**Kick-off: magnetic sandblasting crawler with a swinging arm**

Surface-preparation contractors still blast ship hulls and storage tanks from scaffolds and lifts. They want a remotely driven magnetic crawler that swings a blast nozzle from side to side as it travels. They own a few machines each and move them between yards, so repairs happen on site. We plan 60 a year.

**Work**
- Vertical and overhead steel, painted or bare, flat or curved down to 20 m diameter.
- Weld beads up to 3 mm anywhere; lapped plates up to 6 mm on flat walls.
- Blasted band at least 1,000 mm wide; travel at 10 m/min or more.
- It drags 150 kg of hoses and lines at any heading, and takes 5 kg of extra equipment at the blast head.

**Interfaces**
- Blast hose 32 × 48 mm at up to 7 bar; nozzles with the 50 mm contractor thread, 4.5 turns per inch.
- 48 V from the ground station, 2 kW continuous.
- Two fall arresters to EN 360. Either one alone may catch the machine with 6 kN.

**Limits**
- Mass 85 kg.
- With the arm straight ahead it must stand in a lifting basket of 1,350 × 950 mm.
- IP66, in grit, dust and spray.

**Safety and service**
- If power fails it stays where it is, and a crew can bring it off the wall by hand.
- A failed wheel drive can be changed on site without opening sealed electronics.

**Cost**
Build cost should stay under €30,000 each, with no more than €20,000 of tooling for the whole product. Processes and suppliers are open.

## Design

**What the wall asks for**

I assume 100 kg for the robot, because magnets and gearing that bear the load will be heavy. With 150 kg of hoses the weight is 250 × 9.81 = 2.45 kN. Three cases size the machine:
- Climbing: 2.45 kN × 0.165 m wheel radius / 2 = 202 N·m on each side, about 225 with rolling losses.
- Standing head down: the hoses pull at 369 mm from the wall and the robot's own weight at about 200 mm. Together they peel with 735 N·m.
- A fall: 6 kN on one eye.

**Holding on, head down**

Head down, the robot tips about its drive wheels. Magnets under the drive axles have no lever there, so magnets at the axles alone lose. I put a row under each axle for traction and one at each tail, 334 mm back, against peeling.

An axle's row should pull about 4.4 kN and a tail's 2.8 kN. The tails then hold 2 × 2.8 × 0.334 = 1.9 kN·m. One bought block, 25 × 25 × 100 mm, serves every place in the rows: nine under an axle, eight at a tail. Six at a tail, 2 mm nearer the wall, would pull 2.7 kN but hold only 1,010 N·m on a lap of 6 mm, where a stop asks 900. Eight, with like neighbours paired, reach farther and hold 1,140 there. An aluminium yoke and a 1 mm stainless guard form a tunnel round them.

Head up, peeling takes 735 / 0.366 = 2.0 kN off the drive wheels' 8.8 kN. Climbing then needs a friction of 2.45 / 6.8 = 0.36.

**Tails that do not fight a turn**

Plain tail wheels would scrub. At a friction of 0.5 they resist a turn with 5.6 kN × 0.5 × 0.366 m = 1,020 N·m. That adds about 300 N·m to each drive, 525 with the climb, and the drives peak at 450. Bought 200 mm double omni wheels roll sideways instead. Head up on a flat wall, each bears 1.8 kN of the 2.45 it may.

**A drive that fits between two wheels**

Each side is a module with two drive wheels on one axle. The gap between its tyres is 152 mm, while a motor and gearbox in line with the axle are 256 mm long. So the motor lies lengthwise, and a worm turns the corner.

A 750 W servo, a 7:1 planetary stage and a 40:1 worm give 280:1. From rest the worm passes about 46%: 2.4 × 280 × 0.46 × 0.97 = 300 N·m, and 450 at the motor's peak. A loaded turn may ask 400 for a short time. The worm set is bought; its housing is milled to fit between side plates 86 mm apart.

In level travel each tyre carries 2.45 / 4 = 0.61 kN sideways besides 2.2 kN of magnet pull. With the load evenly shared, the axle's 27 mm hub seat sees 2.2 × 46 + 0.61 × 165 = 202 N·m, or about 104 MPa reversed, so the axle is 42CrMo4. Its fatigue strength under the hub's press fit and keyway, with the lower tyres loaded more, has yet to be worked out.

**Modules that lean with the hull**

On a 20 m tank each module, 280 mm from the middle, must lean 1.6°. A rigid frame would lift one tyre of each pair by 206 × 0.028 = 5.8 mm and open the magnets' gap. Each module therefore rocks 3° either way on a 16 mm pin at the end of a solid cross beam. The frame does not pitch, since the tails must hold both modules and the load against peeling.

**Catching a fall**

The arresters hook into eyes 316 mm from the middle, on a crossbar held by two posts at 127 mm. One eye's 6 kN puts 6 × 443 / 254 = 10.5 kN on the nearer post. The crossbar bends with 6 × 189 = 1.13 kN·m where a 9 mm bolt hole leaves a section modulus of about 2,050 mm³. That is 550 MPa. Aluminium 6061 yields at 240, so the bar is 42CrMo4 tube, which yields at 750. Two M12 screws of class 10.9 hold each post.

**Swinging the nozzle**

A nozzle radius of 693 mm and 60° each way sweep 2 × 693 × sin 60° = 1,200 mm. With only 45° each way, the required band alone would take a radius of 707 mm.

Level on a wall, the loaded arm asks 84 N·m and the bristles' drag 14. A 400 W servo, an 8:1 planetary stage and a bought 30:1 worm reducer are rated at 110 N·m here; the reducer itself bears 120. Peaks of 160 are allowed only briefly. The reducer's own bearings carry the arm.

The arm is a 38 × 2.5 mm tube of 6061. At the peak it sees 160 N·m / 2,323 mm³ = 69 MPa.

**A head that rests on bristles**

Of the head, only a ring brush touches the wall; its 28 mm bristles bend over welds. The head slides 40 mm on two 12 mm rods and gives way if the brush's ring is pushed up. Overhead, nozzle thrust and the loaded head ask 70 + 9.4 × 9.81 = 162 N. Two springs start at 176 N to keep the slide on its stop. An index plunger sets the nozzle 30 mm up or down for the wall's curve.

**What sixty a year and the tooling limit allow**

Tooling money goes to a tyre mould and sand-casting patterns. Wheels, 240 a year, are sand-cast A356 with drafted windows and machined pads and rims; a die-casting tool would not fit the limit. Most structural pieces are milled, turned or laser-cut 6061. The modules' covers are 1.2 mm sheet, folded and welded.

**Power, sealing and cables**

Three servo drives, a contactor and the controller sit in a welded box with an O-ring under its lid. Motors and planetary gearboxes are IP67. Each motor has one 14 mm cable with a plug at both ends. Two independent stop loops cut the drives, and the brakes close without current.

Each worm has a hexagon socket behind a plug at the module's front. With a battery to lift the brake, a crew winds the robot along at 39 turns a metre.

**Assembly and service**

All pressing on a module is finished before its magnets go on. Each module is then dowelled to its pivot and held by four long M6 screws, reached from outside between the wheels. To change a drive, the crew unplugs its cable under the box, opens one cable clip, takes out the four screws, slides the module 10 mm outward and lowers it clear of the propped-up frame.

**Check against the brief**

- Mass 85 kg: missed. Modules 69, frame 20, arm 6.5 and head 4.4 make about 100 kg. Magnets and worm drives take the difference. No cheap change saves 15 kg; can the buyer accept 100 and what the swing stops and stronger omni wheels add?
- Basket: met, 1,186 × 840 mm.
- Band: met, 1,200 mm. Travel: met, 11 m/min at the motors' rated 3,000 rpm, except head down. There it is missed: the controller halves the speed, to 6.5 m/min at most, since on a lap a stop from full speed would ask nearly all that the tails hold. A softer stop, which would spare them, has to be worked out.
- 150 kg at any heading: torque met on smooth walls, 260 of 300 N·m in a slanted climb and 400 of 450 in a turn; grip to be tested. Slantwise with the arm up it is missed on laps, beads and 20 m walls, until stronger omni wheels are found. Even on clean walls the tyres may spin when the tail wheels meet a seam: a lap asks a friction of (7.2 × 0.36 + 2.45) / 6.8 = 0.74. Larger tail wheels, which climb more easily, have to be worked out.
- 5 kg at the head: torque met, 98 of 110 N·m. Overhead the springs have only 14 N to spare, and the bristles may push back with more; whether the slide stays on its stop is to be tested.
- Overhead: to be tested. On painted plate the magnets should pull 14 kN against 2.5 kN of weight.
- Laps of 6 mm: to be tested. They should be cleared by just over 1 mm at the front end of the axles' magnets, with the tyres pressed 2 mm flat. With the tails on such a lap, a head-down stop at half speed asks 900 N·m of about 1,140. In 50 ms from 13 m/min, which the motors reach at 3,500 rpm, it would ask 735 × (1 + 4.3 / 9.81) = 1,060 N·m. Head up with the full load, the tail wheels press with 7.2 kN, and their climb onto the lap asks (7.2 × 0.36 + 2.45) × 165 / 2 = 416 N·m of each drive, about 440 with rolling losses. That is close to the peak of 450, which rests on an assumed worm friction, so the climb isn't shown; the larger tail wheels must ease it. Met slantwise, a lap lifts one tail before the other, and head up the full load is missed there: that tail would bear the load's 735 N·m and both rows' pull, (2.8 + 1.7) × 334 = 1,500 N·m. That puts (1,500 + 735) / 366 / 2 = 3.1 kN on each of its omni wheels, which bear 2.45. A bead of 3 mm under one tail puts (2 × 2.2 × 334 + 735) / 366 / 2 = 3.0 kN on them. Both need the stronger wheels.
- 20 m walls: straight up and level, wheels and magnets follow the wall and clear a 3 mm bead. In both cases the wall's distance from the head changes by about 20 mm across the swing; whether the bristles follow that is to be tested. At 45° one corner stands 366 × 560 / 20,000 = 10 mm off. With the arm down the tails hold the full load there: over a bead the row that touches holds 2.2 × 334 = 730 N·m and the other about 300 more, while a stop at half speed asks 735 × (0.71 + 0.22) = 680. With the arm up the full load is missed: it must not be carried slantwise. At 15° one tail would bear the load's 710 N·m and both rows' pull, (2.8 + 1.9) × 334 = 1,570 N·m. That puts (1,570 + 710) / 366 / 2 = 3.1 kN on each of its omni wheels, which bear 2.45. Stronger ones have to be found.
- 6 kN fall: to be tested. The rim of the beam's cable hole and one pivot ear's root may yield locally; both are inspected after a fall. How far they yield, and whether the eye bolts bear 6 kN across their shanks, must be calculated before release.
- 2 kW: met in steady work. A loaded climb at 11 m/min asks 2 × 225 × 1.12 / 0.63 = 0.8 kW at the motor shafts, and the swing about 0.2. Peaks of 66 A last seconds, and the buyer must tell us whether the ground station gives them.
- IP66: to be tested.
- Hose and nozzle: met, the holder takes both. Holding at 7 bar is to be tested.
- Power failure: the brakes close and the magnets hold without current. Whether the tyres then grip a dusty wall with the full load is to be tested. Hand recovery along the wall needs the battery and 16 N·m at each worm; how the crew then frees the magnets' 14 kN from the steel is still to be settled.
- Drive change: met, the box stays shut.
- Cost: neither the €30,000 a machine nor the €20,000 of tooling is costed; both need quotes before release. Sand casting, one magnet size and bought gear sets serve it.
- The swing has no hard stops; its absolute encoder and a home switch keep the range. Fixed stops just past 60° must catch the arm if these fail, before it strikes someone; their strength has to be worked out.

**Not yet safe beside the arm**

The model that follows has neither the swing stops nor larger, stronger omni wheels yet. Both hold up its release, and so do the calculations and quotes still missing above and the buyer's answer on mass.

design.py (build123d, millimetres) builds the pieces and their assembly, and ends with product, the parts list, where each made piece names the folder of its shop programs. Part 1 of 4:

FILE: design.py
"""Magnetic swing-arm sandblasting crawler. X points to the rear, Y to its right, Z away from the wall."""

import functools
import math

from build123d import *


# ---------------------------------------------------------------- fits and screws
FIT, WIDE_FIT = 0.04, 0.12  # play of a sliding fit and of a large spigot, taken off the shaft
PRESS, DOWEL_GRIP, KEY_GRIP, BUSH_GRIP, SEAL_GRIP = 0.01, 0.02, 0.03, 0.04, 0.2  # interference of bearing seats, dowels, keys, wrapped bushes and lip seals
HUB_GRIP, RING_PLAY = 0.04, 0.01  # interference of the keyed hubs on the axle; play of a bearing's standing ring in its H7 seat
DOWEL_PLAY = 0.04  # a dowel has its stock size, so the hole that slides over it is reamed so much larger
SHIM = 0.3  # rings of 0.1 to 0.6 are chosen to set the end play of axle and worm
LEAD = 0.5  # lead-in chamfer
PITCH = {3: 0.5, 4: 0.7, 5: 0.8, 6: 1, 8: 1.25, 12: 1.5, 16: 1.5, 25: 1.5}
CLEAR = {3: 3.4, 4: 4.5, 5: 5.5, 6: 6.6, 8: 9, 12: 13.5, 16: 17}
SINK = {5: 10, 6: 11, 8: 15}  # counterbores
HEAD = {3: 5.5, 4: 7, 5: 8.5, 6: 10, 8: 13, 12: 18}
SOCKET = {3: 2.5, 4: 3, 5: 4, 6: 5, 8: 6, 12: 10}
KEYWAY_DEEP = {5: 2.3, 6: 2.8, 8: 3.3, 10: 3.3}  # in the hub, DIN 6885
DRILL_POINT = 140

# ---------------------------------------------------------------- running gear
MODULE_Y = 280  # middle of each drive module; a module's own origin is the middle of its axle
TYRE_R, WHEEL_R, WHEEL_W, WHEEL_Y = 165, 148, 54, 103
GROOVES, GROOVE_W, GROOVE_DEEP, GROOVE_SWEEP, GROOVE_FLARE = 30, 5, 5, 20, 35  # the grooves flare to leave a mould of four segments
RIM_R, RIM_DRAFT, PAD_R = 140, 1, 42
WEB_T, PAD_T, PAD_SEAT, PAD_STEP = 4.5, 17, 6, 0.5  # the spokes deepen from the rim to the pad, whose turned faces stand just proud of them
PAD_FACE = {-1: -PAD_SEAT, 1: PAD_T - PAD_SEAT}  # from the wheel's middle: the hub's side and the outside
SPOKES, WINDOW_IN, WINDOW_OUT, WINDOW_HALF, WINDOW_ANGLE, WINDOW_DRAFT = 6, 47, 123, 19, 25, 3
WHEEL_PILOT, WHEEL_PCD = 25, 62
RIM_GROOVE_HALF, RIM_GROOVE_R = 23, WHEEL_R - 3  # it keys the bonded tyre, 80 Shore A
REAR_X, OMNI_R, OMNI_IN, OMNI_W, ROLLERS, ROLLER_R, ROLLER_L = 366, 100, 66, 56, 14, 14, 34
REAR_Z = OMNI_R - TYRE_R
REAR_D, REAR_COLLAR, WASHER_D, WASHER_T = 20, 26, 50, 5

# ---------------------------------------------------------------- side plates and what they hold
INSIDE, PLATE_T = 43, 6  # half the room between the side plates
OUTSIDE = INSIDE + PLATE_T
PLATE_OUTLINE = [(-84, 0), (-66, -118), (-44, -118), (-34, -92), (34, -92), (44, -118), (66, -118), (156, -80), (260, -80), (288, -118), (310, -118), (317, -100), (351, -100), (358, -118), (380, -118),
                 (388, -104), (440, -104), (440, 30), (418, 30), (410, 22), (165, 22), (138, 90), (76, 90), (68, 83), (-22, 83), (-96, 44), (-96, 24)]
PLATE_WINDOWS = [((340, -14), (114, 40)), ((322, -68), (44, 44)), ((404, -66), (30, 46))]  # behind the omni wheel
PLATE_BAYS = [[(86, -4), (150, -4), (150, 16), (132, 66), (54, 66), (78, 34)], [(83, -20), (138, -20), (112, -46), (112, -80), (74, -96), (58, -66)]]  # under the cover and behind the wheel; the second keeps clear of the clevis's dowel
TIE_HOLES, SPARE_HOLES = [(x, z) for x in (178, 222) for z in (-66, -20)], [(200, z) for z in (-66, -20)]
CABLE_HOLE, CABLE_HOLE_D = (252, -18), 30  # in the inner plates; the motor's plug passes it, and a split grommet closes it
COVER_SCREWS = [(-85, 35), (430, 21)]  # reached through a window of the wheel and over the omni wheel
HANDLE_SCREWS = [(417, -21), (432, -13)]
HANDLE_OUTLINE = [(409, -38, 2), (504, 11, 11), (527, 11, 3), (527, 31), (522, 36), (505, 36, 11), (409, -12, 2)]
HANDLE_W, HANDLE_ARM, HANDLE_STEP_X, HANDLE_GRIP_X = 94, 16, 441, 503
HANDLE_HOLLOW_X, HANDLE_HOLLOW_Z = 515, 31  # the grip is hollow from below
TAIL_X, TAIL_Z, TAIL_T, TAIL_H, TAIL_PITCH = 433, -73, 10, 60, 40

# ---------------------------------------------------------------- worm drive
# A matched worm set with a throated wheel, in polyglycol fluid grease: 370 MPa on the flanks at 300 N m (DIN 3996), where the bronze bears 520.
MODULE, TEETH, WORM_D, PRESSURE, BACKLASH = 3.15, 40, 34, 20, 0.25  # axial module; the worm's pitch diameter
GEAR_R, WORM_LEAD, DEDENDUM = MODULE * TEETH / 2, math.pi * MODULE, 1.2 * MODULE
WORM_Z = GEAR_R + WORM_D / 2
WORM_HALF, WORM_NECK, WORM_SEAT, WORM_END = 25, 26, 46, 104
GEAR_D, GEAR_W, GEAR_RIM_D, GEAR_WEB, GEAR_HOLE, GEAR_HOLE_PCD = 135, 26, 108, 8, 24, 78
GEAR_HUB, GEAR_HUB_D, GEAR_SEAT, GEAR_KEY_L = 26, 48, 34, 45
HOUSING_R, HOUSING_BORE, HOUSING_END, HOUSING_BOSS, CAP_PCD = 71.5, 137, 66, 12, 150
TUNNEL_HALF, HOUSING_TOP, PLUG_PAD = 28, WORM_Z + 34, (24, 44)  # the square tunnel round the worm; top and foot of the pad for the grease plug
WAIST_L, WAIST_DEEP, WAIST_Z = 88, 8, WORM_Z + 20
PLATE_BORE = HOUSING_BORE + 2  # wider than the cap's O-ring, which meets only the housing's lead-in
WORM_BORE = 47 + RING_PLAY
# A dead robot is wound off the wall with a hexagon key in each worm's front end: 16 N m and 39 turns a metre, with a battery on the motor's lead to lift its brake.
CRANK_AF, CRANK_DEEP, CRANK_HOLE_D = 8, 10, 20
WORM_CAP_D, WORM_CAP_PCD, WORM_CAP_T, SEAL_CAP_T, SEAL_BOSS = 68, 57, 6, 10, 44
WORM_SPIGOT, WORM_RING_D, WORM_RING_W, WORM_RING_Z = HOUSING_END - WORM_SEAT - 14 - SHIM, 44, 2.6, -2.6  # each cap's spigot carries an O-ring 44 x 2
AXLE_D, BEARING_D, BEARING_W, AXLE_SEAL_D, AXLE_SEAL_W = 30, 55, 13, 42, 7  # bearings 6006 and lip seals 30 x 42 x 7
AXLE_COLLAR, AXLE_BEARING, AXLE_END = 38, 34, 93
CAP_D, CAP_FLANGE, CAP_END, CAP_WELL, CAP_WEB = 160, 54, 56, (64, 128), 3
O_RING_Y, O_RING_D, O_RING_W = 38.5, HOUSING_BORE - 4, 3.4
HUB_IN, HUB_BORE, HUB_D, HUB_FLANGE_D, HUB_FLANGE_T, HUB_CAP_D = 57, 27, 42, 76, 8, 38
HUB_SCALLOP, HUB_SCALLOP_PCD = 44, 92
HUB_OUT, HUB_FLOOR = WHEEL_Y - PAD_SEAT, AXLE_END + 1  # the cap presses the hub against the axle's shoulder
KEY_L, HUB_KEY_Y, SMALL_KEY_L, SMALL_KEY_DEEP = 32, (HUB_IN + AXLE_END) / 2, 18, 3  # DIN 6885 keys 8 x 7 and 5 x 5
MOUNT_X, MOUNT_L, MOUNT_NECK_D, MOUNT_WING, MOUNT_FLANGE, MOUNT_FLANGE_T = HOUSING_END + SEAL_CAP_T, 58, 50, 14, 62, 10
MOUNT_SCREWS = {-1: (86, 112), 1: (99, 125)}  # a pair is countersunk in each face of the side plate, so that it serves on either side
COUPLING_X, COUPLING_L, COUPLING_D = 82, 48, 26
GEARBOX_X = MOUNT_X + MOUNT_L
# servo frames: square, pilot, bolt circle, screw, shaft, length of the gearbox, length of the motor
DRIVE_FRAME, SWING_FRAME = (80, 70, 90, 6, 19, 96, 160), (60, 50, 70, 5, 14, 75, 160)
PLUG_D, PLUG_L, PLUG_TILT, PLUG_ELBOW, PLUG_TURN, SOCKET_D, MOTOR_CABLE_D = 28, 55, 18, 26, 45, 25, 14  # M23 hybrid connectors and their cable
GEARBOX_D, GEARBOX_PILOT, GEARBOX_PCD, GEARBOX_SHAFT, GEARBOX_KEY = 60, 50, 70, 14, 5  # output face of a size 60 planetary gearbox
GEARBOX_FLANGE_T, ADAPTER_T = 12, 20  # its square flange, and its adapter to an 80 mm motor

# ---------------------------------------------------------------- magnets
# Halbach rows of square blocks, each turned on from the last. An axle's row pulls 4.4 kN with the tyres 2 flatter, which leaves 8 under its guard.
# A tail's row, its like neighbours paired for reach, pulls 2.8 kN on painted plate, 2.2 with its wheels on a weld of 3, and 1.7 on a lap of 6: both hold 1870, 1460 and 1140 N m.
# Robot and full load peel with 735, and with 900 in a stop of 50 ms, since the controller halves the speed when its tilt sensor finds the robot head down.
MAGNET_SIDE, MAGNET_L, POTTING = 25, 100, 0.2
# middle, each block's north (degrees from up toward the rear), pitch of the screws, room under the guard
MAIN_ROW, REAR_ROW = (0, (0, 90, 180, 270, 0, 90, 180, 270, 0), 110, 10), (334, (0, 0, 90, 180, 180, 270, 0, 0), 70, 10)
GUARD_T, GUARD_R, GUARD_PITCH = 1, 1.5, 50
GUARD_DEEP = MAGNET_SIDE + POTTING
YOKE_W, YOKE_T, YOKE_FLOOR, YOKE_RIM, YOKE_END, YOKE_BOSS, YOKE_SCREW_Z = MAGNET_L + 2 * GUARD_R, 10, 2, 13, 18, (14, 20), -109
NOSE_L, NOSE_RAMP, NOSE_PITCH = 14, 7, 70

# ---------------------------------------------------------------- covers
SHEET_T, SHEET_R = 1.2, 3
COVER_LINE = [(-115, 0), (-115, 98), (-76, 125), (393, 125), (460, 17)]
COVER_HOLE_D, COVER_ARCH = 44, CAP_D / 2 + 2
FENDER_LINE = [(283, 30), (325, 60), (411, 60), (459, 19)]
FENDER_T, FENDER_W, FENDER_CORNER = 1.5, 840 / 2 - MODULE_Y - OUTSIDE - SHEET_T, 12

# ---------------------------------------------------------------- rocking joint
# A fall of 6 kN gives each joint 930 N m of pitch: 13.6 kN or 53 MPa on bushes 68 apart, and 7.8 kN on dowels 120 apart, which bear 28.
PIVOT_X, PIVOT_Y, PIVOT_Z, ROCK = 212, 198, 114, 3
KNUCKLE_W, KNUCKLE_HALF, PIN_D, BUSH_D, BUSH_L, BUSH_FLANGE = 50, 18, 16, 18, 17, 1  # the knuckles are the beam's ends
CLEVIS_H, CLEVIS_BASE, EAR_R, EAR_LOW, EAR_IN = MODULE_Y - OUTSIDE - PIVOT_Y, 16, 16, 23, KNUCKLE_W / 2 + BUSH_FLANGE + 0.1
EAR_OUT = EAR_IN + BUSH_L - BUSH_FLANGE
EAR_ROOT, EAR_EDGE, KNUCKLE_CORNER = 5, 4, 4  # radii: the ears blend into the foot, and the knuckle's corners clear that blend
EAR_RUN = 10  # the blend runs out so far past the foot's edge
EAR_PLANS = [[(-EAR_OUT, -EAR_LOW - EAR_RUN), (-EAR_IN, -EAR_LOW - EAR_RUN), (-EAR_IN, EAR_R, EAR_EDGE), (-EAR_OUT, EAR_R, EAR_EDGE)],
             [(EAR_IN, -EAR_LOW - EAR_RUN), (EAR_OUT + EAR_RUN, -EAR_LOW - EAR_RUN), (EAR_OUT + EAR_RUN, EAR_R), (EAR_IN, EAR_R, EAR_EDGE)]]
CLEVIS_OUTLINE = [(-97, -EAR_LOW, 10), (EAR_OUT, -EAR_LOW), (EAR_OUT, EAR_R), (23, EAR_R, 17), (23, 39, 5), (-44, 39, 12), (-97, -2, 10)]  # from the pin
CLEVIS_DOWELS, CLEVIS_DOWEL_D, CLEVIS_DOWEL_L = [(-86, -10), (34, -10)], 10, 20
CLEVIS_POCKETS, CLEVIS_POCKET_DEEP = [[(-76, -15), (-43, -15), (-43, 28), (-76, 3)], [(-26, -15), (2, -15), (2, 31), (-26, 31)]], 13  # in the face that lies on the plate
TIE_D, TIE_SPIGOT, TIE_SPIGOT_L, TIE_WASHER_T = 12, 9, 4, 1.6
PIN_GROOVE_D, PIN_GROOVE_W, PIN_HEAD, PIN_END = 15, 5.5, EAR_OUT + 0.3, -EAR_OUT - 4
CLIP_D, CLIP_OUT, CLIP_T = 12, 23, 1.3  # retaining clip DIN 6799
CLIP_GROOVE = (-EAR_OUT - CLIP_T - 0.35, -EAR_OUT - 0.3)
KNUCKLE_NOSE = (CLEVIS_H - CLEVIS_BASE - KNUCKLE_HALF * math.sin(math.radians(ROCK))) / math.cos(math.radians(ROCK))

# ---------------------------------------------------------------- centre frame
DECK_Z, DECK_T, DECK_FRONT, DECK_REAR, DECK_HALF, DECK_WAIST = 175, 5, -40, 402, 122, 107
DECK_EYE, DECK_EYE_D = (192, 0), 94
DECK_SCREWS = [(222, y) for y in (-92, -62, 62, 92)]
BEAM_X, BEAM_W, BEAM_Z, BEAM_HALF = 222, 40, 120, 148
BEAM_TOP = DECK_Z - DECK_T
BEAM_HOLES, BEAM_HOLE_D = [(y, 151) for y in (-141, -123, 123, 141)], 4  # for the pegs of cable ties
BEAM_FLARE, BELLY, BELLY_Z, WAY_Z, WAY_D = (78, 104), (16, 56), 109, 139, 30  # the beam widens under each post, and deepens round the hole for three cables
P_CLIP_Y, P_CLIP_W, P_CLIP_R, P_CLIP_T, P_CLIP_REACH = 141, 12, 9.5, 1.6, 17  # holds each drive's cable 16 clear of the omni wheel
BAR_X, BAR_Z, TUBE_D, BAR_WALL, BAR_HALF = 209, 369, 38, 3.6, 380  # a fall of 6 kN on one eye gives 560 MPa at the post's screw; the tube yields at 750
BAR_MOUTH, BAR_MOUTH_L = 34.5, 46  # its ends are bored out beyond the eyes
BAR_RELIEF, BAR_RELIEF_L = 34, 200  # and drilled on toward the posts, as far as that fall gives 455 MPa
POST_Y, POST_L, POST_W, POST_TOP = 127, 66, 38, 395
# A fall of 6 kN on one eye puts 10.5 kN on the nearer post and 2280 N m on its foot: 48 kN in a screw M12 of class 10.9, which yields at 79, and 155 MPa under its washer.
POST_PITCH, POST_THREAD, POST_THREAD_PITCH, POST_WASHER_T = 42, 31, 1.75, 2.5
POST_POCKET, POST_POCKET_W, POST_POCKET_Z, POST_BORE = 56, 26, (50, 136), 18  # the bore goes on through the beam, and drains saddle and pocket
EYE_Y, SADDLE_H, SADDLE_W = 316, 23, 32
EYE_SLEEVE_D, EYE_SLEEVE_L = 21, 39  # keeps the eye bolt from crushing the tube
LOOP_D, LOOP_HALF, LOOP_REACH, LOOP_R = 6, 28, 40, 9

# ---------------------------------------------------------------- control box
BOX_X, BOX_L, BOX_W, BOX_H, BOX_T, FLOOR_T = 368, 176, 156, 125.5, 3, 6  # its own origin is the top of its floor
LID_L, LID_W, LID_T, RIM_T = 207, 188, 3, 6
LID_RING, LID_CORD, LID_GROOVE_W, LID_GROOVE_DEEP = (178, 158, 7), 2.5, 3, 2  # the O-ring's middle line and its groove
LID_SCREWS = [(x, y) for x in (-97, 0, 97) for y in (-88, 0, 88) if x or y]
SIDE_PORTS, REAR_PORTS = [(-67, 92), (-21, 92), (-43, 55), (-43, 22)], [(y, z) for y in (-57, 57) for z in (32, 77)]
TETHER_Z, TETHER_D, VENT_Z, TAB_L, TAB_W = 17, 22, 92, 17, 50
MOTOR_PORTS, GLANDS = [(-66, y) for y in (-56, 0, 56)], [(-66, y) for y in (-28, 28)]  # in the floor
BOX_SCREWS = [(x, y) for x in (-25, 22) for y in (-67, 67)]
AMPLIFIERS, AMPLIFIER_PITCH = [(-5, y) for y in (-44, -14, 16)], 72
FUSE_BLOCK, FUSE_BLOCK_PITCH, CONTACTOR, FUSE, SWITCHGEAR_PITCH = (0, 46), 60, (53, -34), (53, 34), 46
RESISTOR_X, RESISTOR_SIZE, RESISTOR_PITCH = 50, (60, 200, 30), 214  # outside, under the centre plate
EARTH = (77, -24)
HEADERS = {"supply": (30, 36), "tether": (30, 20), "link": (30, -6), "coil": (30, -30), "drives": (-30, -50), "left sockets": (-30, -26), "field": (-30, 0), "right sockets": (-30, 26)}
BOARD_L, BOARD_W, BOARD_T, BOARD_X, BOARD_Z, BOARD_PITCH = 72, 140, 2, 26, 90, (64, 132)

# ---------------------------------------------------------------- swing drive
SWING_X, SWING_Y, SWING_Z, SWING = 102, -30, 349.5, 60  # middle of the worm reducer, size 50
REDUCER_HALF, REDUCER_FAR, REDUCER_H, REDUCER_CENTRES, REDUCER_NOSE = 60, 92, 85, 50, 80
REDUCER_PILOT, REDUCER_PCD, REDUCER_THREAD, SWING_D, SLEEVE_D, SLEEVE_HALF = 70, 85, 10, 25, 40, 46
ANGLE_L, ANGLE_H, ANGLE_T, ANGLE_STRIP, ANGLE_HALF, ANGLE_SCREWS = 140, 60, 12, 15, 146, (316, 340)
ANGLE_SHELF = 116  # under the reducer it narrows to a tongue for the cover's rail
RING_D, RING_T, RING_FLAT, RING_SCREW_R, RING_SCREW_ANGLES = 116, 8, 55, 47, (-86, -15)
SWITCH_AT, SWITCH_PLATE_T, SWITCH_TOP, SWITCH_L, FLAG_Z, FLAG_T = (-14, -69), 3, 416, 62, 417, 2  # the switch's nuts set its gap of 1
HOOD_FRONT, HOOD_REAR, HOOD_Y, HOOD_HALF, HOOD_TOP, HOOD_H = -238, 40, -12, 80, 396, 94
HOOD_WINDOW, HOOD_SCREWS = (-203, -115, 78), [(x, HOOD_Y + y) for x in (-216, -58) for y in (-36, 36)]
RAIL_T, RAIL_HALF, RAIL_LEG, RAIL_SCREWS = 4, 50, 44, (-53, -27)  # its leg is screwed to the bracket's front edge
JUNCTION_AT, JUNCTION_SIZE, JUNCTION_PITCH = (-168, -53), (64, 44, 85), 44

# ---------------------------------------------------------------- arm; its origin is on the wall under the swing axis
ARM_Z, ARM_WALL, ARM_FRONT, ARM_REAR, SPLIT = 470, 2.5, -613, 27, 1  # the drive's peak gives 69 MPa in the tube
ARM_SEAM, ARM_SEAM_D = (-511, -510), TUBE_D - 0.5
ROOT_FRONT, ROOT_HALF, ROOT_LOW, ROOT_HIGH, ROOT_BEVEL, ROOT_RECESS = -58, 32, 34, 30, 35, 3
ROOT_SCREWS = [(x, y) for x in (-46, 19) for y in (-25, 25)]
SHAFT_TOP, SHAFT_END, SHAFT_BORE, SHAFT_PCD, SHAFT_KEY_L = ARM_Z - ROOT_LOW + ROOT_RECESS, 287, 10, 27, 63
HOSE_D, HOSE_BORE, HOSE_RING_AF, HOSE_RING_X, HOSE_RING_L, HOSE_LEG = 48, 32, 70, -5, 32, 10
HOSE_GRIP = HOSE_D - 0.1
HOSE_OFF = (ROOT_BEVEL + HOSE_RING_AF / 2) * math.sqrt(0.5)
RING_SCREWS, FLAG_SCREWS = [(-15, -19), (5, -19)], [(-24, -24), (-8, -24)]
HOSE_WAY = [(0, 0, 515), (0, 0, 590), (45, 0, 675), (155, 5, 712), (275, 20, 650), (385, 40, 540), (500, HOSE_OFF, ARM_Z + HOSE_OFF), (600, HOSE_OFF, ARM_Z + HOSE_OFF)]  # poles, from the nozzle's axis
CAMERA_X, CAMERA_Z, CAMERA_R, CAMERA_LEAD_X = -527, 374, 56, -519  # middle of its base
CAMERA_LINE, CAMERA_STRAP_W, CAMERA_STRAP_T = [(-582, 445), (CAMERA_X, 445), (CAMERA_X, 384)], 24, 3
STRAP_SCREWS, CAMERA_SCREWS = [(-574, 0), (-556, 0)], (394, 412)

# ---------------------------------------------------------------- head
NOZZLE_X, FLOAT = -693, 40
HEAD_X, HEAD_T, HEAD_HALF, HEAD_LOW, HEAD_TOP = -614, 12, 58, 216, 497  # rear face of the head plate
CLAMP_L, CLAMP_HALF, CLAMP_LOW = 74, 52, 25
CLAMP_SCREWS, CLAMP_HOLES = [(x, y) for x in (-604, -567) for y in (-27, 27)], (-608, -585, -558)
CLAMP_POCKET_Y, CLAMP_POCKET_W, CLAMP_POCKET_DEEP, CAP_POCKET_DEEP = 41, 16, 21, 14  # in the faces of the split
HEAD_SCREWS = [(y, 457) for y in (-41, 41)]
HEAD_POCKET, HEAD_POCKET_Z, HEAD_POCKET_DEEP = (62, 40), 471, 9  # in the head plate, behind the clamp
RIB_Y, RIB_T, RIB_TOP, RIB_TIP, RIB_SCREWS = 22, 10, 45, 8, (305, 405)
ROD_X, ROD_Y, ROD_D, ROD_SINK, ROD_BAR_Z, ROD_BAR_T, ROD_BAR_PITCH = -644, 26, 12, 4, 430, 14, 18
FOOT_FRONT, FOOT_T, FOOT_SCREWS, FOOT_HOLES = -656, 12, (-48, 0, 48), (-51, -13, 13, 51)
FOOT_BAY_D = 90  # round the nozzle: room for the shroud's dome at the top setting and full float
SLIDER_H, SLIDER_HALF, SLIDER_R, SLIDER_SCREWS, KNOB_Z = 80, 43, 39, (34, 68), 252
SLIDER_HOLLOWS = (24, 12)  # drilled to lighten it
# A sleeve on each rod sets the bushes 143 apart
GUIDE_D, GUIDE_SEAT, GUIDE_BORE, GUIDE_ENDS = 24, 22, 13, (1, 172)
SLIDE_BUSH_D, SLIDE_BUSH_L, WIPER_D, WIPER_L = 14, 20, 18, 4
# The springs hold the slider on the foot, so that only the bristles touch the wall and bend over its seams; the slide gives way when the brush's ring is pushed up.
SPRING_D, SPRING_WIRE, SPRING_FREE, SPRING_COILS = 31, 3, 177, 15  # both give 176 to 348 N; overhead, the nozzle's thrust and the loaded head ask 163
SPRING_SEAT_D, SPRING_SEAT = SPRING_D + 1, 2  # in the rod bar
SPRING_L = ROD_BAR_Z + SPRING_SEAT - HEAD_LOW - SLIDER_H
ROD_TOP = HEAD_LOW + SLIDER_H + SPRING_FREE + 4  # the rods stand above the free springs, and guide the bar as it presses them down
STOP_Z = HEAD_LOW + SLIDER_H + FLOAT + HEAD[6] / 2
HOLDER_Z, HOLDER_L, HOLDER_D, HOLDER_NECK, HOLDER_SCREWS = 235, 175, 60, 54, (100, 125, 150)
HOLDER_SKIRT = HOLDER_Z - HEAD_LOW  # below its thread
# Nine screws cut their thread in the holder and go 6.5 into the hose's plies: at 7 bar each takes 140 N at most, 5 MPa on the rubber
HOSE_SCREW_L, HOSE_SCREW_PILOT, HOLDER_BORE = 9.5, 3.3, HOSE_D - 0.4
BARB_D, BARB_W, BARBS = 49.7, 5, (110, 135, 160)  # the hose swells into these grooves
# The knob's sprung pin enters one of seven holes: the middle one sets the bristles on a flat wall, the others on one that curves by up to 30 either way
INDEX_D, INDEX_DEEP, INDEX_HOLES = 6, 3, [KNOB_Z - HOLDER_Z + 10 * k for k in range(-3, 4)]
NOZZLE_THREAD, NOZZLE_PITCH, NOZZLE_IN, NOZZLE_D, NOZZLE_L, NOZZLE_WASHER_T = 50, 25.4 / 4.5, 28, 44, 165, 4  # 50 mm contractor thread of blast nozzles, 4.5 turns an inch
NOZZLE_SEAT, NOZZLE_RELIEF = NOZZLE_IN + 0.85 * NOZZLE_WASHER_T, 9
SHROUD_Z, SHROUD_R, SHROUD_WALL, SHROUD_SHOULDER, SHROUD_DOME, SHROUD_H, NECK_R = 52, 56, 5, 42, 96, 148, 29
PORT_D, PORT_RISE, PORT_FROM, PORT_L, PORT_TURN = 62, 35, 6, 109, -75
PORT_BORE, PORT_DEEP, PORT_BLEND, LUG_BLEND = 54, 69, 4, 2
LUG_Z, LUG_W, LUG_OUT, LUG_DRAFT, NECK_SCREW_Z = 13, 19, 68, 3, 132
BRUSH_R, BRUSH_SLEEVE, BRUSH_BORE, BRUSH_IN, BRISTLE_L, TUFTS = 62, 104, 96, 18, 28, 64
BRUSH_TOP = SHROUD_Z + BRUSH_IN - 1

UP, DOWN, REAR, FRONT, RIGHT, LEFT = (0, 0, 1), (0, 0, -1), (1, 0, 0), (-1, 0, 0), (0, 1, 0), (0, -1, 0)
BELOW, ABOVE = (Align.CENTER, Align.CENTER, Align.MAX), (Align.CENTER, Align.CENTER, Align.MIN)
SIDES = (-1, 1)


# ================================================================ features that many pieces share
def at(point, out=UP, across=None):
    """A place whose Z points along out."""
    return Plane(point, across or (RIGHT if abs(out[0]) > 0.9 else REAR), out).location


def circle_of(pcd, count, start=0.0):
    turns = [math.radians(start + 360 * k / count) for k in range(count)]
    return [(pcd / 2 * math.cos(t), pcd / 2 * math.sin(t)) for t in turns]


def outline(points, plane=Plane.XY):
    """A face through corners (u, v) or (u, v, radius)."""
    face = Face(Wire.make_polygon([(*p[:2], 0) for p in points]))
    for u, v, radius in (p for p in points if len(p) > 2):
        face = face.fillet_2d(radius, [face.vertices().sort_by_distance((u, v, 0))[0]])
    return plane * (face if face.normal_at().Z > 0 else -face)


def half_section(*points):
    """The half section of a turned piece, from corners (diameter, z) or (diameter, z, chamfer)."""
    corners, cut = [Vector(p[0] / 2, p[1]) for p in points], []
    for k, (point, corner) in enumerate(zip(points, corners)):
        sides = (corners[k - 1], corners[(k + 1) % len(corners)])
        cut += [corner + (s - corner).normalized() * point[2] for s in sides] if len(point) > 2 else [corner]
    return outline([(c.X, c.Y) for c in cut], Plane.XZ)


def bent_sides(line, thickness, radius):
    """Both faces of a bent strip whose metal lies to the right of the line."""
    points = [Vector(*p) for p in line]
    ways = [(b - a).normalized() for a, b in zip(points, points[1:])]
    near, far = [], []
    for point, a, b in zip(points, [ways[0], *ways], [*ways, ways[-1]]):
        other, turn = point + Vector(a.Y + b.Y, -a.X - b.X) * (thickness / (1 + a.dot(b))), a.cross(b).Z
        radii = [(), ()] if abs(turn) < 1e-9 else [(radius + thickness,), (radius,)][:: 1 if turn < 0 else -1]
        near.append((point.X, point.Y, *radii[0]))
        far.append((other.X, other.Y, *radii[1]))
    return near, far


def bent(line, thickness, radius, plane=Plane.XZ):
    near, far = bent_sides(line, thickness, radius)
    return outline(near + far[::-1], plane)


def sink(places, *points):
    """Cuts a turned hollow at each place."""
    with Locations(*places):
        add(Solid.revolve(half_section(*points), 360, Axis.Z), mode=Mode.SUBTRACT)


def drilled(places, d, depth, lead=0.0):
    mouth = [(d + 2 * lead, 0), (d, -lead)] if lead else [(d, 0)]
    sink(places, (0, 0), *mouth, (d, -depth), (0, -depth))


def tapped(places, d, depth, pitch=None):
    """Blind tapped holes, drilled three pitches deeper than the thread."""
    pitch = pitch or PITCH[d]
    core, floor = round(d - pitch + 0.01, 1), depth + 3 * pitch
    point = core / 2 / math.tan(math.radians(DRILL_POINT / 2))
    sink(places, (0, 0), (d, 0), (d, -depth), (core, -depth), (core, -floor), (0, -floor - point))


def counterbored(places, d, head_depth, depth):
    sink(places, (0, 0), (SINK[d], 0), (SINK[d], -head_depth), (CLEAR[d], -head_depth), (CLEAR[d], -depth), (0, -depth))


def countersunk(places, d, depth):
    sink(places, (0, 0), (2.24 * d, 0), (CLEAR[d], (CLEAR[d] - 2.24 * d) / 2), (CLEAR[d], -depth), (0, -depth))


def block(x, y, z, mode=Mode.ADD):
    """A box between pairs of coordinates."""
    with Locations((min(x), min(y), min(z))):
        Box(*(abs(b - a) for a, b in (x, y, z)), align=Align.MIN, mode=mode)


def key_seat(place, width, length, depth):
    """A round-ended seat P9, sunk at the place, along its X."""
    with BuildSketch(Plane(place)) as slot:
        SlotOverall(length, width - KEY_GRIP)
    extrude(slot.sketch, -depth, mode=Mode.SUBTRACT)


def keyway(bore, width, z):
    block((0, bore / 2 + KEYWAY_DEEP[width]), (-width / 2, width / 2), z, Mode.SUBTRACT)


# ================================================================ standard parts
def hex_socket(z, across, depth):
    with BuildSketch(Plane.XY.offset(z)) as socket:
        RegularPolygon(across / 2, 6, major_radius=False)
    extrude(socket.sketch, -depth, mode=Mode.SUBTRACT)


@functools.cache
def make_cap_screw(d, length):
    with BuildPart() as screw:
        revolve(half_section((0, -length), (d, -length, 0.1 * d), (d, 0), (HEAD[d], 0), (HEAD[d], d, 0.1 * d), (0, d)))
        hex_socket(d, SOCKET[d], 0.55 * d)
    return screw.part


@functools.cache
def make_button_screw(d, length):
    with BuildPart() as screw:
        revolve(half_section((0, -length), (d, -length, 0.1 * d), (d, 0), (1.9 * d - (d == 6) * 0.9, 0), (1.72 * d, 0.22 * d), (0.8 * d, 0.55 * d), (0, 0.55 * d)))
        hex_socket(0.55 * d, 0.6 * d, 0.33 * d)
    return screw.part


@functools.cache
def make_sunk_screw(d, length):
    with BuildPart() as screw:
        revolve(half_section((0, -length), (d, -length, 0.1 * d), (d, -0.62 * d), (2.24 * d, 0), (0, 0)))
        hex_socket(0, 0.62 * d, 0.44 * d)
    return screw.part


@functools.cache
def make_set_screw(d, length):
    with BuildPart() as screw:
        revolve(half_section((0, -length), (d, -length, 0.15 * d), (d, 0), (0, 0)))
        hex_socket(0, d / 2, d / 2)
    return screw.part


def make_hose_screw():
    with BuildPart() as screw:
        revolve(half_section((0, -HOSE_SCREW_L), (0.8, -HOSE_SCREW_L), (4.2, 3.4 - HOSE_SCREW_L), (4.2, 0), (8, 0), (8, 3, 1.2), (0, 3)))
        for size in ((4, 0.8), (0.8, 4)):
            with Locations((0, 0, 3)):
                Box(*size, 1.8, align=BELOW, mode=Mode.SUBTRACT)
    return screw.part


def make_nut(d, across, height):
    with BuildPart() as nut:
        with BuildSketch():
            RegularPolygon(across / 2, 6, major_radius=False)
        extrude(amount=height)
        revolve(half_section((d, 0), (1.16 * across, 0, 0.07 * across), (1.16 * across, height, 0.07 * across), (d, height)), mode=Mode.INTERSECT)
    return nut.part


@functools.cache
def make_ring(bore, outside, length):
    """Washers, shims, plain bushes, lip seals and liners."""
    with BuildPart() as ring:
        revolve(half_section((bore, 0), (outside, 0), (outside, length), (bore, length)))
    return ring.part


def make_bearing(bore, outside, width):
    """Inner ring with its track, and outer ring with the balls and seals."""
    race, track, low, high = bore + 0.32 * (outside - bore), bore + 0.2 * (outside - bore), 0.3 * width, 0.7 * width
    with BuildPart() as inner:
        revolve(half_section((bore, 0), (race, 0), (race, low), (track, low), (track, high), (race, high), (race, width), (bore, width)))
    balls = [(race + 0.1, high - 0.08), (track + 0.1, high - 0.08), (track + 0.1, low + 0.08), (race + 0.1, low + 0.08)]
    with BuildPart() as outer:
        revolve(half_section((race + 0.1, 0.3), (0.86 * outside, 0.3), (0.86 * outside, 0), (outside, 0), (outside, width), (0.86 * outside, width), (0.86 * outside, width - 0.3), (race + 0.1, width - 0.3), *balls))
    return inner.part, outer.part


def make_lock_nut():
    """M16 with a nylon insert."""
    with BuildPart() as nut:
        add(make_nut(16, 24, 14.8))
        revolve(half_section((16, 14.8), (22.6, 14.8), (22.6, 19.6, 1.7), (16, 19.6)))
    return nut.part


def make_lid_ring():
    with BuildPart() as ring:
        with BuildSketch(mode=Mode.PRIVATE) as line:
            RectangleRounded(*LID_RING)
        with BuildSketch(Plane.XZ):
            with Locations((LID_RING[0] / 2, 0)):
                Circle(LID_CORD / 2)
        sweep(path=line.wire())
    return ring.part


def make_o_ring(bore, cord):
    with BuildPart() as ring:
        Torus((bore + cord) / 2, cord / 2)
    return ring.part


def make_dowel(d, length):
    with BuildPart() as dowel:
        revolve(half_section((0, 0), (d, 0, 0.1 * d), (d, length, 0.1 * d), (0, length)))
    return dowel.part


@functools.cache
def make_key(width, height, length):
    with BuildPart() as key:
        with BuildSketch():
            SlotOverall(length, width)
        extrude(amount=height)
    return key.part


def make_circlip():
    with BuildPart() as clip:
        with BuildSketch():
            Circle(CLIP_OUT / 2)
            Circle(CLIP_D / 2, mode=Mode.SUBTRACT)
            Rectangle(CLIP_D, 0.85 * CLIP_D, align=(Align.MIN, Align.CENTER), mode=Mode.SUBTRACT)
        extrude(amount=CLIP_T)
    return clip.part


def make_access_plug():
    with BuildPart() as plug:
        revolve(half_section((0, -6), (9, -6, 1), (9, 0), (11, 0), (11, 1.5, LEAD), (0, 1.5)))
    return plug.part


def make_plug(thread, across, proud, inside):
    """Hexagon fittings: grease plug and vent."""
    with BuildPart() as plug:
        with BuildSketch():
            RegularPolygon(across / 2, 6, major_radius=False)
        extrude(amount=min(proud, 4))
        revolve(half_section((0, -inside), (thread, -inside), (thread, 0), (0.9 * across, 0), (0.9 * across, proud, 1), (0, proud)))
    return plug.part


def make_crank_plug():
    with BuildPart() as plug:
        revolve(half_section((0, -9), (12, -9, 1), (12, 0), (17, 0), (17, 3, LEAD), (0, 3)))
        hex_socket(3, 6, 7)
    return plug.part


def make_p_clip():
    """Rubber-lined; its origin is where its screw enters the beam, and the cable runs along Y."""
    with BuildPart() as clip:
        with BuildSketch(Plane.XZ):
            with Locations((P_CLIP_REACH, P_CLIP_R)):
                Circle(P_CLIP_R)
            with Locations((-P_CLIP_W / 2, 0)):
                Rectangle(P_CLIP_REACH + P_CLIP_W / 2 - 2, P_CLIP_T, align=Align.MIN)
            with Locations((P_CLIP_REACH, P_CLIP_R)):
                Circle(MOTOR_CABLE_D / 2, mode=Mode.SUBTRACT)
        extrude(amount=P_CLIP_W / 2, both=True)
        drilled([at((0, 0, P_CLIP_T))], CLEAR[5], P_CLIP_T)
    return clip.part


def make_standoff():
    with BuildPart() as standoff:
        with BuildSketch():
            RegularPolygon(2.75, 6, major_radius=False)
        extrude(amount=BOARD_Z)
        Cylinder(1.5, 5.5, align=BELOW)
        drilled([at((0, 0, BOARD_Z))], 3, 8)
    return standoff.part


def make_gland():
    with BuildPart() as gland:
        with BuildSketch():
            RegularPolygon(9.5, 6, major_radius=False)
        extrude(amount=3.5)
        revolve(half_section((0, -8), (16, -8), (16, 0), (15.2, 0), (15.2, 5.5), (21.2, 5.5), (21.2, 25, 3), (0, 25)))
        drilled([at((0, 0, 25))], 10, 33)
    return gland.part


def make_grommet():
    with BuildPart() as grommet:
        revolve(half_section((5, -4), (13, -4, 0.8), (13, -1.4), (SHAFT_BORE, -1.4), (SHAFT_BORE, 2.4), (13, 2.4), (13, 4, 0.8), (5, 4)))
    return grommet.part


def make_module_grommet():
    with BuildPart() as grommet:
        lip = CABLE_HOLE_D + 3
        revolve(half_section((MOTOR_CABLE_D, -3), (lip, -3, 1), (lip, 0), (CABLE_HOLE_D, 0), (CABLE_HOLE_D, PLATE_T), (lip, PLATE_T), (lip, PLATE_T + 3, 1), (MOTOR_CABLE_D, PLATE_T + 3)))
    return grommet.part


def socket_key(d, z, play=0.0, mode=Mode.ADD):
    """The rib in a round socket, or its slot in the plug."""
    block((-0.8 - play, 0.8 + play), (d / 2 - 3.2 - play, d / 2 - 1.5), z, mode)


def make_socket(d, proud, inside):
    """A keyed round panel socket."""
    with BuildPart() as socket:
        revolve(half_section((0, -inside), (d - 2, -inside), (d - 2, -BOX_T - 3), (d, -BOX_T - 3), (d, 0), (d + 3, 0), (d + 3, 1.5), (d - 1, 1.5), (d - 1, proud), (d - 4, proud), (d - 4, -2), (0, -2)))
        socket_key(d, (-2, proud))
    return socket.part


# ================================================================ bought units
def plug_place(frame):
    """The mouth of a motor's angled socket."""
    return at((0, -frame[0] / 2 - 27, frame[6] - 38), (0, -math.sin(math.radians(PLUG_TILT)), -math.cos(math.radians(PLUG_TILT))))


def plug_body(length):
    """Keyed hybrid plug for power, brake and encoder."""
    revolve(half_section((0, -9), (SOCKET_D - 4, -9, LEAD), (SOCKET_D - 4, 0), (PLUG_D, 0), (PLUG_D, 12, 1), (PLUG_D - 4, 12), (PLUG_D - 4, length, 2), (0, length)))
    socket_key(SOCKET_D, (-9, 0), 0.1, Mode.SUBTRACT)


def make_motor_plug():
    with BuildPart() as plug:
        plug_body(PLUG_L)
    return plug.part


def make_box_plug():
    """Angled: its cable leaves along X."""
    with BuildPart() as plug:
        plug_body(PLUG_ELBOW + 13)
        with Locations(at((0, 0, PLUG_ELBOW), REAR)):
            Cylinder(11, PLUG_L - 10, align=ABOVE)
    return plug.part


def make_motor(frame):
    """Servo motor with brake and encoder: case and rotor. The connector lies on -Y and faces forward."""
    size, pilot, pcd, screw, shaft, _, length = frame
    with BuildPart() as case:
        with BuildSketch():
            RectangleRounded(size, size, 3)
        extrude(amount=length)
        with Locations(*[(x * 1.04, y * 1.04, 10) for x, y in circle_of(pcd, 4, 45)]):
            Cylinder(size / 8 + 1, length, align=ABOVE, mode=Mode.SUBTRACT)
        Cylinder(pilot / 2, 3, align=BELOW)
        drilled([at((x, y, 10)) for x, y in circle_of(pcd, 4, 45)], CLEAR[screw], 10)
        block((-11, 11), (-size / 2 - 14, -size / 2), (length - 26, length - 4))
        with Locations(plug_place(frame)):
            Cylinder(SOCKET_D / 2, 28, align=BELOW)
            Cylinder(SOCKET_D / 2 - 2, 10, align=BELOW, mode=Mode.SUBTRACT)
            socket_key(SOCKET_D, (-10, 0))
        sink([at((0, 0, 0))], (0, -3), (shaft + 0.1, -3), (shaft + 0.1, 20), (0.55 * size + 1, 20), (0.55 * size + 1, 95), (shaft + 0.1, 95), (shaft + 0.1, length - 8), (0, length - 8))
    with BuildPart() as rotor:
        revolve(half_section((0, -32), (shaft, -32, LEAD), (shaft, 20.1), (0.55 * size, 20.1), (0.55 * size, 94.9), (shaft, 94.9), (shaft, length - 9), (0, length - 9)))
    return case.part, rotor.part


def clamp_screw_place(frame):
    """The screw across the slit of a gearbox's input hub."""
    return at((frame[4] / 2 + 4.5, 4, frame[5] - 14), RIGHT)


GEARBOX_SCREWS = circle_of(GEARBOX_PCD, 4, 45)


def make_gearbox(frame):
    """Planetary gearbox: case, output shaft with its planet carrier, and input hub with its clamp."""
    size, motor_pilot, pcd, screw, motor_shaft, length, _ = frame
    corners, middle, shaft, carrier, collar, clamp = circle_of(pcd, 4, 45), length - 42, GEARBOX_SHAFT, 0.6 * GEARBOX_D, motor_shaft + 21, clamp_screw_place(frame)
    with BuildPart() as case:
        Cylinder(GEARBOX_D / 2, length, align=ABOVE)
        Cylinder(GEARBOX_PILOT / 2, 3, align=BELOW)
        with BuildSketch(Plane.XY.offset(length)):
            RectangleRounded(size, size, 3)
        if frame == DRIVE_FRAME:
            extrude(amount=-ADAPTER_T)
            with BuildSketch():
                RectangleRounded(GEARBOX_D + 2, GEARBOX_D + 2, 3)
            extrude(amount=GEARBOX_FLANGE_T)
            drilled([at((x, y, length)) for x, y in corners], screw, 16)
            drilled([at((x, y, 0), DOWN) for x, y in GEARBOX_SCREWS], 5, GEARBOX_FLANGE_T)
        else:
            extrude(amount=-length)
            drilled([at((x, y, length)) for x, y in corners], CLEAR[screw], length)
        sink([at((0, 0, 0))], (0, -3), (shaft + 0.1, -3), (shaft + 0.1, middle - 14), (carrier + 0.2, middle - 14), (carrier + 0.2, middle - 0.4), (shaft, middle - 0.4), (shaft, middle),
             (collar + 0.2, middle), (collar + 0.2, length - 3.9), (motor_shaft + 1, length - 3.9), (motor_shaft + 1, length - 3.5), (motor_pilot, length - 3.5), (motor_pilot, length), (0, length))
        drilled([clamp * Pos(0, 0, size)], 8, size)
    with BuildPart() as output:
        revolve(half_section((0, -29), (shaft, -29, LEAD), (shaft, middle - 13.9), (carrier, middle - 13.9), (carrier, middle - 0.5), (0, middle - 0.5)))
        key_seat(at((shaft / 2, 0, -17), REAR, UP), GEARBOX_KEY, SMALL_KEY_L, SMALL_KEY_DEEP)
    with BuildPart() as hub:
        revolve(half_section((0, middle + 0.1), (collar, middle + 0.1), (collar, length - 4), (motor_shaft, length - 4, LEAD), (motor_shaft, length - 34), (0, length - 34)))
        block((0, collar), (-0.5, 0.5), (length - 34, length), Mode.SUBTRACT)
        sink([clamp], (0, size), (8, size), (8, 0), (CLEAR[4], 0), (CLEAR[4], -4), (4, -4), (4, -size), (0, -size))
    return case.part, output.part, hub.part


REDUCER_FACE = circle_of(REDUCER_PCD, 4, 45)

REDUCER_INPUT = [(REDUCER_CENTRES + y, z) for y, z in circle_of(SWING_FRAME[2], 4, 45)]


def make_reducer():
    """Worm reducer, size 50: ribbed case, hollow output with its wheel, and worm."""
    half, top, feet = REDUCER_HALF, REDUCER_H / 2, [(x, y) for x in (-46, 46) for y in (-48, 74)]
    worm_line = at((-REDUCER_NOSE, REDUCER_CENTRES, 0), REAR, DOWN)
    with BuildPart() as case:
        extrude(outline([(-half, -half, 5), (half, -half, 5), (half, REDUCER_FAR, 5), (-half, REDUCER_FAR, 5)]), top, both=True)
        with BuildSketch() as waist:
            add(outline([(-half - 1, -half - 1), (half - 9, -half - 1), (half - 9, -32), (-half - 1, -32)]))
            Circle(55, mode=Mode.SUBTRACT)
            with Locations((0, -half)):
                Rectangle(6, 14, mode=Mode.SUBTRACT)
        extrude(waist.sketch, top - 9, both=True, mode=Mode.SUBTRACT)
        with BuildSketch() as wells:
            add(outline([(7 - half, 7 - half, 3), (half - 7, 7 - half, 3), (half - 7, REDUCER_FAR - 9, 3), (7 - half, REDUCER_FAR - 9, 3)]))
            Circle(55, mode=Mode.SUBTRACT)
            with Locations((-24, 65), (0, 65), (24, 65)):
                Rectangle(4, 40, mode=Mode.SUBTRACT)
            with Locations(*feet):
                Circle(8, mode=Mode.SUBTRACT)
        for side in SIDES:
            extrude(wells.sketch.moved(Pos(0, 0, side * (top - 3))), 3, both=True, mode=Mode.SUBTRACT)
        block((12 - half, half - 12), (REDUCER_FAR - 6, REDUCER_FAR), (-24, 24), Mode.SUBTRACT)
        for z in ((-18, -2), (2, 18)):
            block((half - 3, half), (-40, 12), z, Mode.SUBTRACT)
        for side in SIDES:
            block((half - 3, half), (-14, 66), (side * 27, side * (top - 5)), Mode.SUBTRACT)
        block((-REDUCER_NOSE, -half), (REDUCER_CENTRES - 31, REDUCER_CENTRES + 31), (-31, 31))
        Cylinder(REDUCER_PILOT / 2, 2 * SLEEVE_HALF)
        drilled([at((half, REDUCER_CENTRES, 0), REAR)], 47, 2)
        drilled([at((half, y, z), REAR) for y in (-24, 76) for z in (-30, 30)], 8.5, 8)
        drilled([at((x, y, side * (top + 0.1)), (0, 0, side)) for x, y in feet for side in SIDES], 7, 9.2)
        drilled([at((x, y, side * top), (0, 0, side)) for x, y in REDUCER_FACE for side in SIDES], 8, REDUCER_THREAD)
        drilled([at((-REDUCER_NOSE, y, z), FRONT) for y, z in REDUCER_INPUT], 5, 18)
        Cylinder(SLEEVE_D / 2 + 0.05, 2 * SLEEVE_HALF, mode=Mode.SUBTRACT)
        Cylinder(39, 20.2, mode=Mode.SUBTRACT)
        sink([worm_line], (0, 0), (SWING_FRAME[1], 0), (SWING_FRAME[1], 3.5), (22.1, 3.5), (22.1, 130), (0, 130))
    with BuildPart() as output:
        revolve(half_section((SWING_D, -SLEEVE_HALF), (SLEEVE_D, -SLEEVE_HALF), (SLEEVE_D, -10), (77, -10), (77, 10), (SLEEVE_D, 10), (SLEEVE_D, SLEEVE_HALF), (SWING_D, SLEEVE_HALF, LEAD)))
        keyway(SWING_D, 8, (-SLEEVE_HALF, SLEEVE_HALF))
    with BuildPart() as worm:
        revolve(half_section((14, 5, LEAD), (22, 5), (22, 129.9), (0, 129.9), (0, 29), (14, 29)))
        keyway(14, 5, (5, 29))
    return case.part, output.part, worm.part


def make_omni_wheel():
    """Double omni wheel, 200 mm, with seats for two 6004 bearings."""  # its rollers turn on their own pins
    row, ring = OMNI_W / 4, OMNI_R - ROLLER_R
    waist = math.sqrt(OMNI_R**2 - (ROLLER_L / 2) ** 2) - ring
    with BuildPart() as roller:
        with BuildSketch(Plane.XY):
            with BuildLine():
                ThreePointArc((waist, -ROLLER_L / 2 + 1), (ROLLER_R, 0), (waist, ROLLER_L / 2 - 1))
                Polyline((waist, ROLLER_L / 2 - 1), (0, ROLLER_L / 2 - 1), (0, -ROLLER_L / 2 + 1), (waist, -ROLLER_L / 2 + 1))
            make_face()
        revolve(axis=Axis.Y)
    with BuildPart() as wheel:
        edge, seat = OMNI_W / 2, 42 - PRESS
        revolve(half_section((seat, -edge, LEAD), (56, -edge), (64, 5 - edge), (148, 5 - edge), (148, edge - 5), (64, edge - 5), (56, edge), (seat, edge, LEAD), (seat, edge - 12), (36, edge - 12), (36, 12 - edge), (seat, 12 - edge)))
        for side, start in ((-1, 90), (1, 90 + 180 / ROLLERS)):
            with Locations((0, 0, side * row)):
                with PolarLocations(ring, ROLLERS, start):
                    add(roller.part)
                with PolarLocations(64, ROLLERS, start + 180 / ROLLERS):
                    Box(62, 2, 2 * row - 6)
    return wheel.part


def make_magnet():
    """Its north face is the top."""
    with BuildPart() as magnet:
        Box(MAGNET_SIDE, MAGNET_L, MAGNET_SIDE)
    return magnet.part


def make_pivot_bush():
    with BuildPart() as bush:
        end, outside = BUSH_FLANGE - BUSH_L, BUSH_D + BUSH_GRIP
        revolve(half_section((PIN_D, end), (outside, end, LEAD), (outside, 0), (24, 0), (24, BUSH_FLANGE), (PIN_D, BUSH_FLANGE, LEAD)))
    return bush.part


def make_eye_bolt():
    with BuildPart() as eye:
        revolve(half_section((0, -70), (16, -70, 1), (16, 0), (36, 0), (36, 8), (26, 15), (0, 15)))
        with Locations(at((0, 0, 40), REAR, DOWN)):
            Torus(28.5, 8)
    return eye.part


def make_footed_unit(length, width, height, pitch, fins=0):
    """An electrical unit that stands on two screwed feet, along X."""
    with BuildPart() as unit:
        Box(length, width, height, align=ABOVE)
        Box(pitch + 9, min(width, 16), 3, align=ABOVE)
        drilled([at((side * pitch / 2, 0, 3)) for side in SIDES], CLEAR[4], 3)
        for k in range(fins):
            block((-length / 2, length / 2), (width / 2 - 4, width / 2), (8 + 6 * k, 11 + 6 * k), Mode.SUBTRACT)
        with Locations(*[(side * length / 4, 0, height) for side in SIDES]):
            Box(length / 3, 9, 7, align=ABOVE)
    return unit.part


RESISTOR_SCREWS = [(RESISTOR_X, s * RESISTOR_PITCH / 2) for s in SIDES]


def make_resistor():
    """It hangs from its two feet."""
    width, length, height = RESISTOR_SIZE
    with BuildPart() as resistor:
        Box(width, length, height, align=BELOW)
        Box(width - 20, RESISTOR_PITCH + 14, 3, align=BELOW)
        with Locations((0, 0, -height)):
            with GridLocations(8, 0, 7, 1):
                Box(4, length, 4, align=ABOVE, mode=Mode.SUBTRACT)
        drilled([at((0, y, 0)) for _, y in RESISTOR_SCREWS], CLEAR[4], 3)
    return resistor.part


def make_junction_box():
    length, width, height = JUNCTION_SIZE
    with BuildPart() as box:
        Box(length, width, height, align=BELOW)
        fillet(box.edges().filter_by(Axis.Y), 5)
        for x, z, d in ((-17, -70, 19), (17, -70, 19), (0, -48, 15)):
            drilled([at((x, -width / 2, z), LEFT)], d, 14)
        drilled([at((side * JUNCTION_PITCH / 2, 0, 0)) for side in SIDES], 4, 10)
    return box.part


def make_home_switch():
    with BuildPart() as switch:
        revolve(half_section((0, -SWITCH_L), (12, -SWITCH_L, 1), (12, 0, LEAD), (0, 0)))
    return switch.part


CAMERA_SOCKET = at((CAMERA_LEAD_X - CAMERA_X, 0, CAMERA_R - 1))


def make_camera():
    """Dome camera; it looks back at the blasted track."""
    with BuildPart() as camera:
        with Locations((4, 0, 0)):
            Sphere(CAMERA_R, rotation=(0, 90, 0))
        split(bisect_by=Plane.YZ)
        sink([at((22, 0, 0), REAR)], (2 * CAMERA_R - 8, 0), (2 * CAMERA_R, 0), (2 * CAMERA_R, 1.2), (2 * CAMERA_R - 8, 1.2))  # seam of base and dome
        drilled([at((0, 0, z - CAMERA_Z), FRONT) for z in CAMERA_SCREWS], 5, 10)
        sink([CAMERA_SOCKET], (0, 2), (10, 2), (10, 0), (6, 0), (6, -6), (0, -6))
    return camera.part


def make_camera_plug():
    with BuildPart() as plug:
        revolve(half_section((0, -5), (6, -5, LEAD), (6, 0), (9.5, 0), (9.5, 8), (7, 14), (0, 14)))
    return plug.part


HOSE_SCREW_PLACES = [at((x, y, z), (x, y, 0), UP) for z in HOLDER_SCREWS for x, y in circle_of(HOLDER_NECK, 3, 60)]


def make_hose():
    """Blast hose, from the nozzle's washer to the ring on the arm; its origin is the holder's."""
    poles = [Vector(x, y, z - HOLDER_Z) for x, y, z in HOSE_WAY]
    with BuildLine() as path:
        Line((0, 0, NOZZLE_SEAT), poles[0])
        BSpline(poles, [0, 0, 0, *range(len(poles) - 2), *[len(poles) - 3] * 3], 3)
        Line(poles[-1], (HOSE_RING_X + HOSE_RING_L / 2 - NOZZLE_X, poles[-1].Y, poles[-1].Z))
    with BuildPart() as hose:
        with BuildSketch(Plane.XY.offset(NOZZLE_SEAT)) as wall:
            Circle(HOSE_D / 2)
            Circle(HOSE_BORE / 2, mode=Mode.SUBTRACT)
        sweep(wall.sketch, path.wire())
        drilled(HOSE_SCREW_PLACES, 3, HOSE_SCREW_L)  # the screws stop 1.5 short of the bore
    return hose.part


def make_nozzle():
    with BuildPart() as nozzle:
        revolve(half_section((HOSE_BORE, 0), (NOZZLE_THREAD, 0, 2), (NOZZLE_THREAD, -NOZZLE_IN), (NOZZLE_D, -NOZZLE_IN - 3), (NOZZLE_D, -120), (30, -NOZZLE_L), (14, -NOZZLE_L), (9.5, -65), (9.5, -52)))
    return nozzle.part


def make_brush():
    with BuildPart() as brush:
        revolve(half_section((BRUSH_BORE, BRISTLE_L), (2 * BRUSH_R, BRISTLE_L), (2 * BRUSH_R, SHROUD_Z, 2), (BRUSH_SLEEVE - 0.2, SHROUD_Z), (BRUSH_SLEEVE - 0.2, BRUSH_TOP, LEAD), (BRUSH_BORE, BRUSH_TOP)))
        with PolarLocations(BRUSH_R - 2.5, TUFTS):
            Box(4, 2.6, BRISTLE_L, align=ABOVE)
    return brush.part


def make_knob():
    body, tip = HOLDER_D / 2 + 1 - SLIDER_R, HOLDER_D / 2 - INDEX_DEEP + 0.2 - SLIDER_R
    with BuildPart() as knob:
        with BuildSketch():
            RegularPolygon(7, 6, major_radius=False)
        extrude(amount=5)
        revolve(half_section((0, tip), (INDEX_D - FIT, tip, 0.3), (INDEX_D - FIT, body), (12, body, LEAD), (12, 0), (13, 0), (13, 11), (24, 13), (24, 24, 1.5), (0, 24)))
    return knob.part


def thread_flank(side, across, depth):
    """Where a flank of the worm's thread lies along its axis, at a point so far beside and below that axis."""
    half = WORM_LEAD / 4 - (math.hypot(across, depth) - WORM_D / 2) * math.tan(math.radians(PRESSURE))
    return side * half + WORM_LEAD * math.atan2(across, depth) / math.tau


def tooth_gap():
    """The gap that the thread rolls out in the wheel; the worm lies along X, on the side of -Y."""
    def flank(side, across):
        root = math.sqrt((WORM_D / 2 + DEDENDUM) ** 2 - across**2)
        points = [Vector(thread_flank(side, across, root) + side * BACKLASH / 2, root - WORM_Z, across)]
        for k in range(1, 6):
            depth = root + (WORM_D / 2 - 4 - root) * k / 5
            x, deeper = [thread_flank(side, across, depth + step) + side * BACKLASH / 2 for step in (0, 0.01)]
            contact = (WORM_D / 2 - depth) * 0.01 / (deeper - x)  # there the flank's normal meets the pitch point
            points.append(Vector(contact, depth - WORM_Z, across).rotate(Axis.Z, math.degrees((x - contact) / GEAR_R)))
        return points

    pairs = [[flank(side, k * (GEAR_W + 1) / 4) for side in SIDES] for k in range(-2, 3)]
    return Solid.make_loft([Wire([Edge.make_spline(a), Edge.make_line(a[-1], b[-1]), Edge.make_spline(b[::-1]), Edge.make_line(b[0], a[0])]) for a, b in pairs])


def make_worm_wheel():
    """Throated, so that it bears along lines."""
    side = [(GEAR_SEAT, GEAR_HUB, LEAD), (GEAR_HUB_D, GEAR_HUB), (GEAR_HUB_D, GEAR_WEB / 2), (GEAR_RIM_D, GEAR_WEB / 2), (GEAR_RIM_D, GEAR_W / 2), (GEAR_D, GEAR_W / 2)]
    with BuildPart() as wheel:
        revolve(half_section(*side, *[(p[0], -p[1], *p[2:]) for p in side[::-1]]))
        Torus(WORM_Z, WORM_D / 2 - MODULE, mode=Mode.SUBTRACT)
        with PolarLocations(0, TEETH, 180 / TEETH):
            add(tooth_gap(), mode=Mode.SUBTRACT)
        keyway(GEAR_SEAT, 10, (-GEAR_HUB, GEAR_HUB))
        drilled([at((x, y, GEAR_WEB / 2)) for x, y in circle_of(GEAR_HOLE_PCD, 6, 30)], GEAR_HOLE, GEAR_WEB)
    return wheel.part


WORM_KEY_X = WORM_END - 11
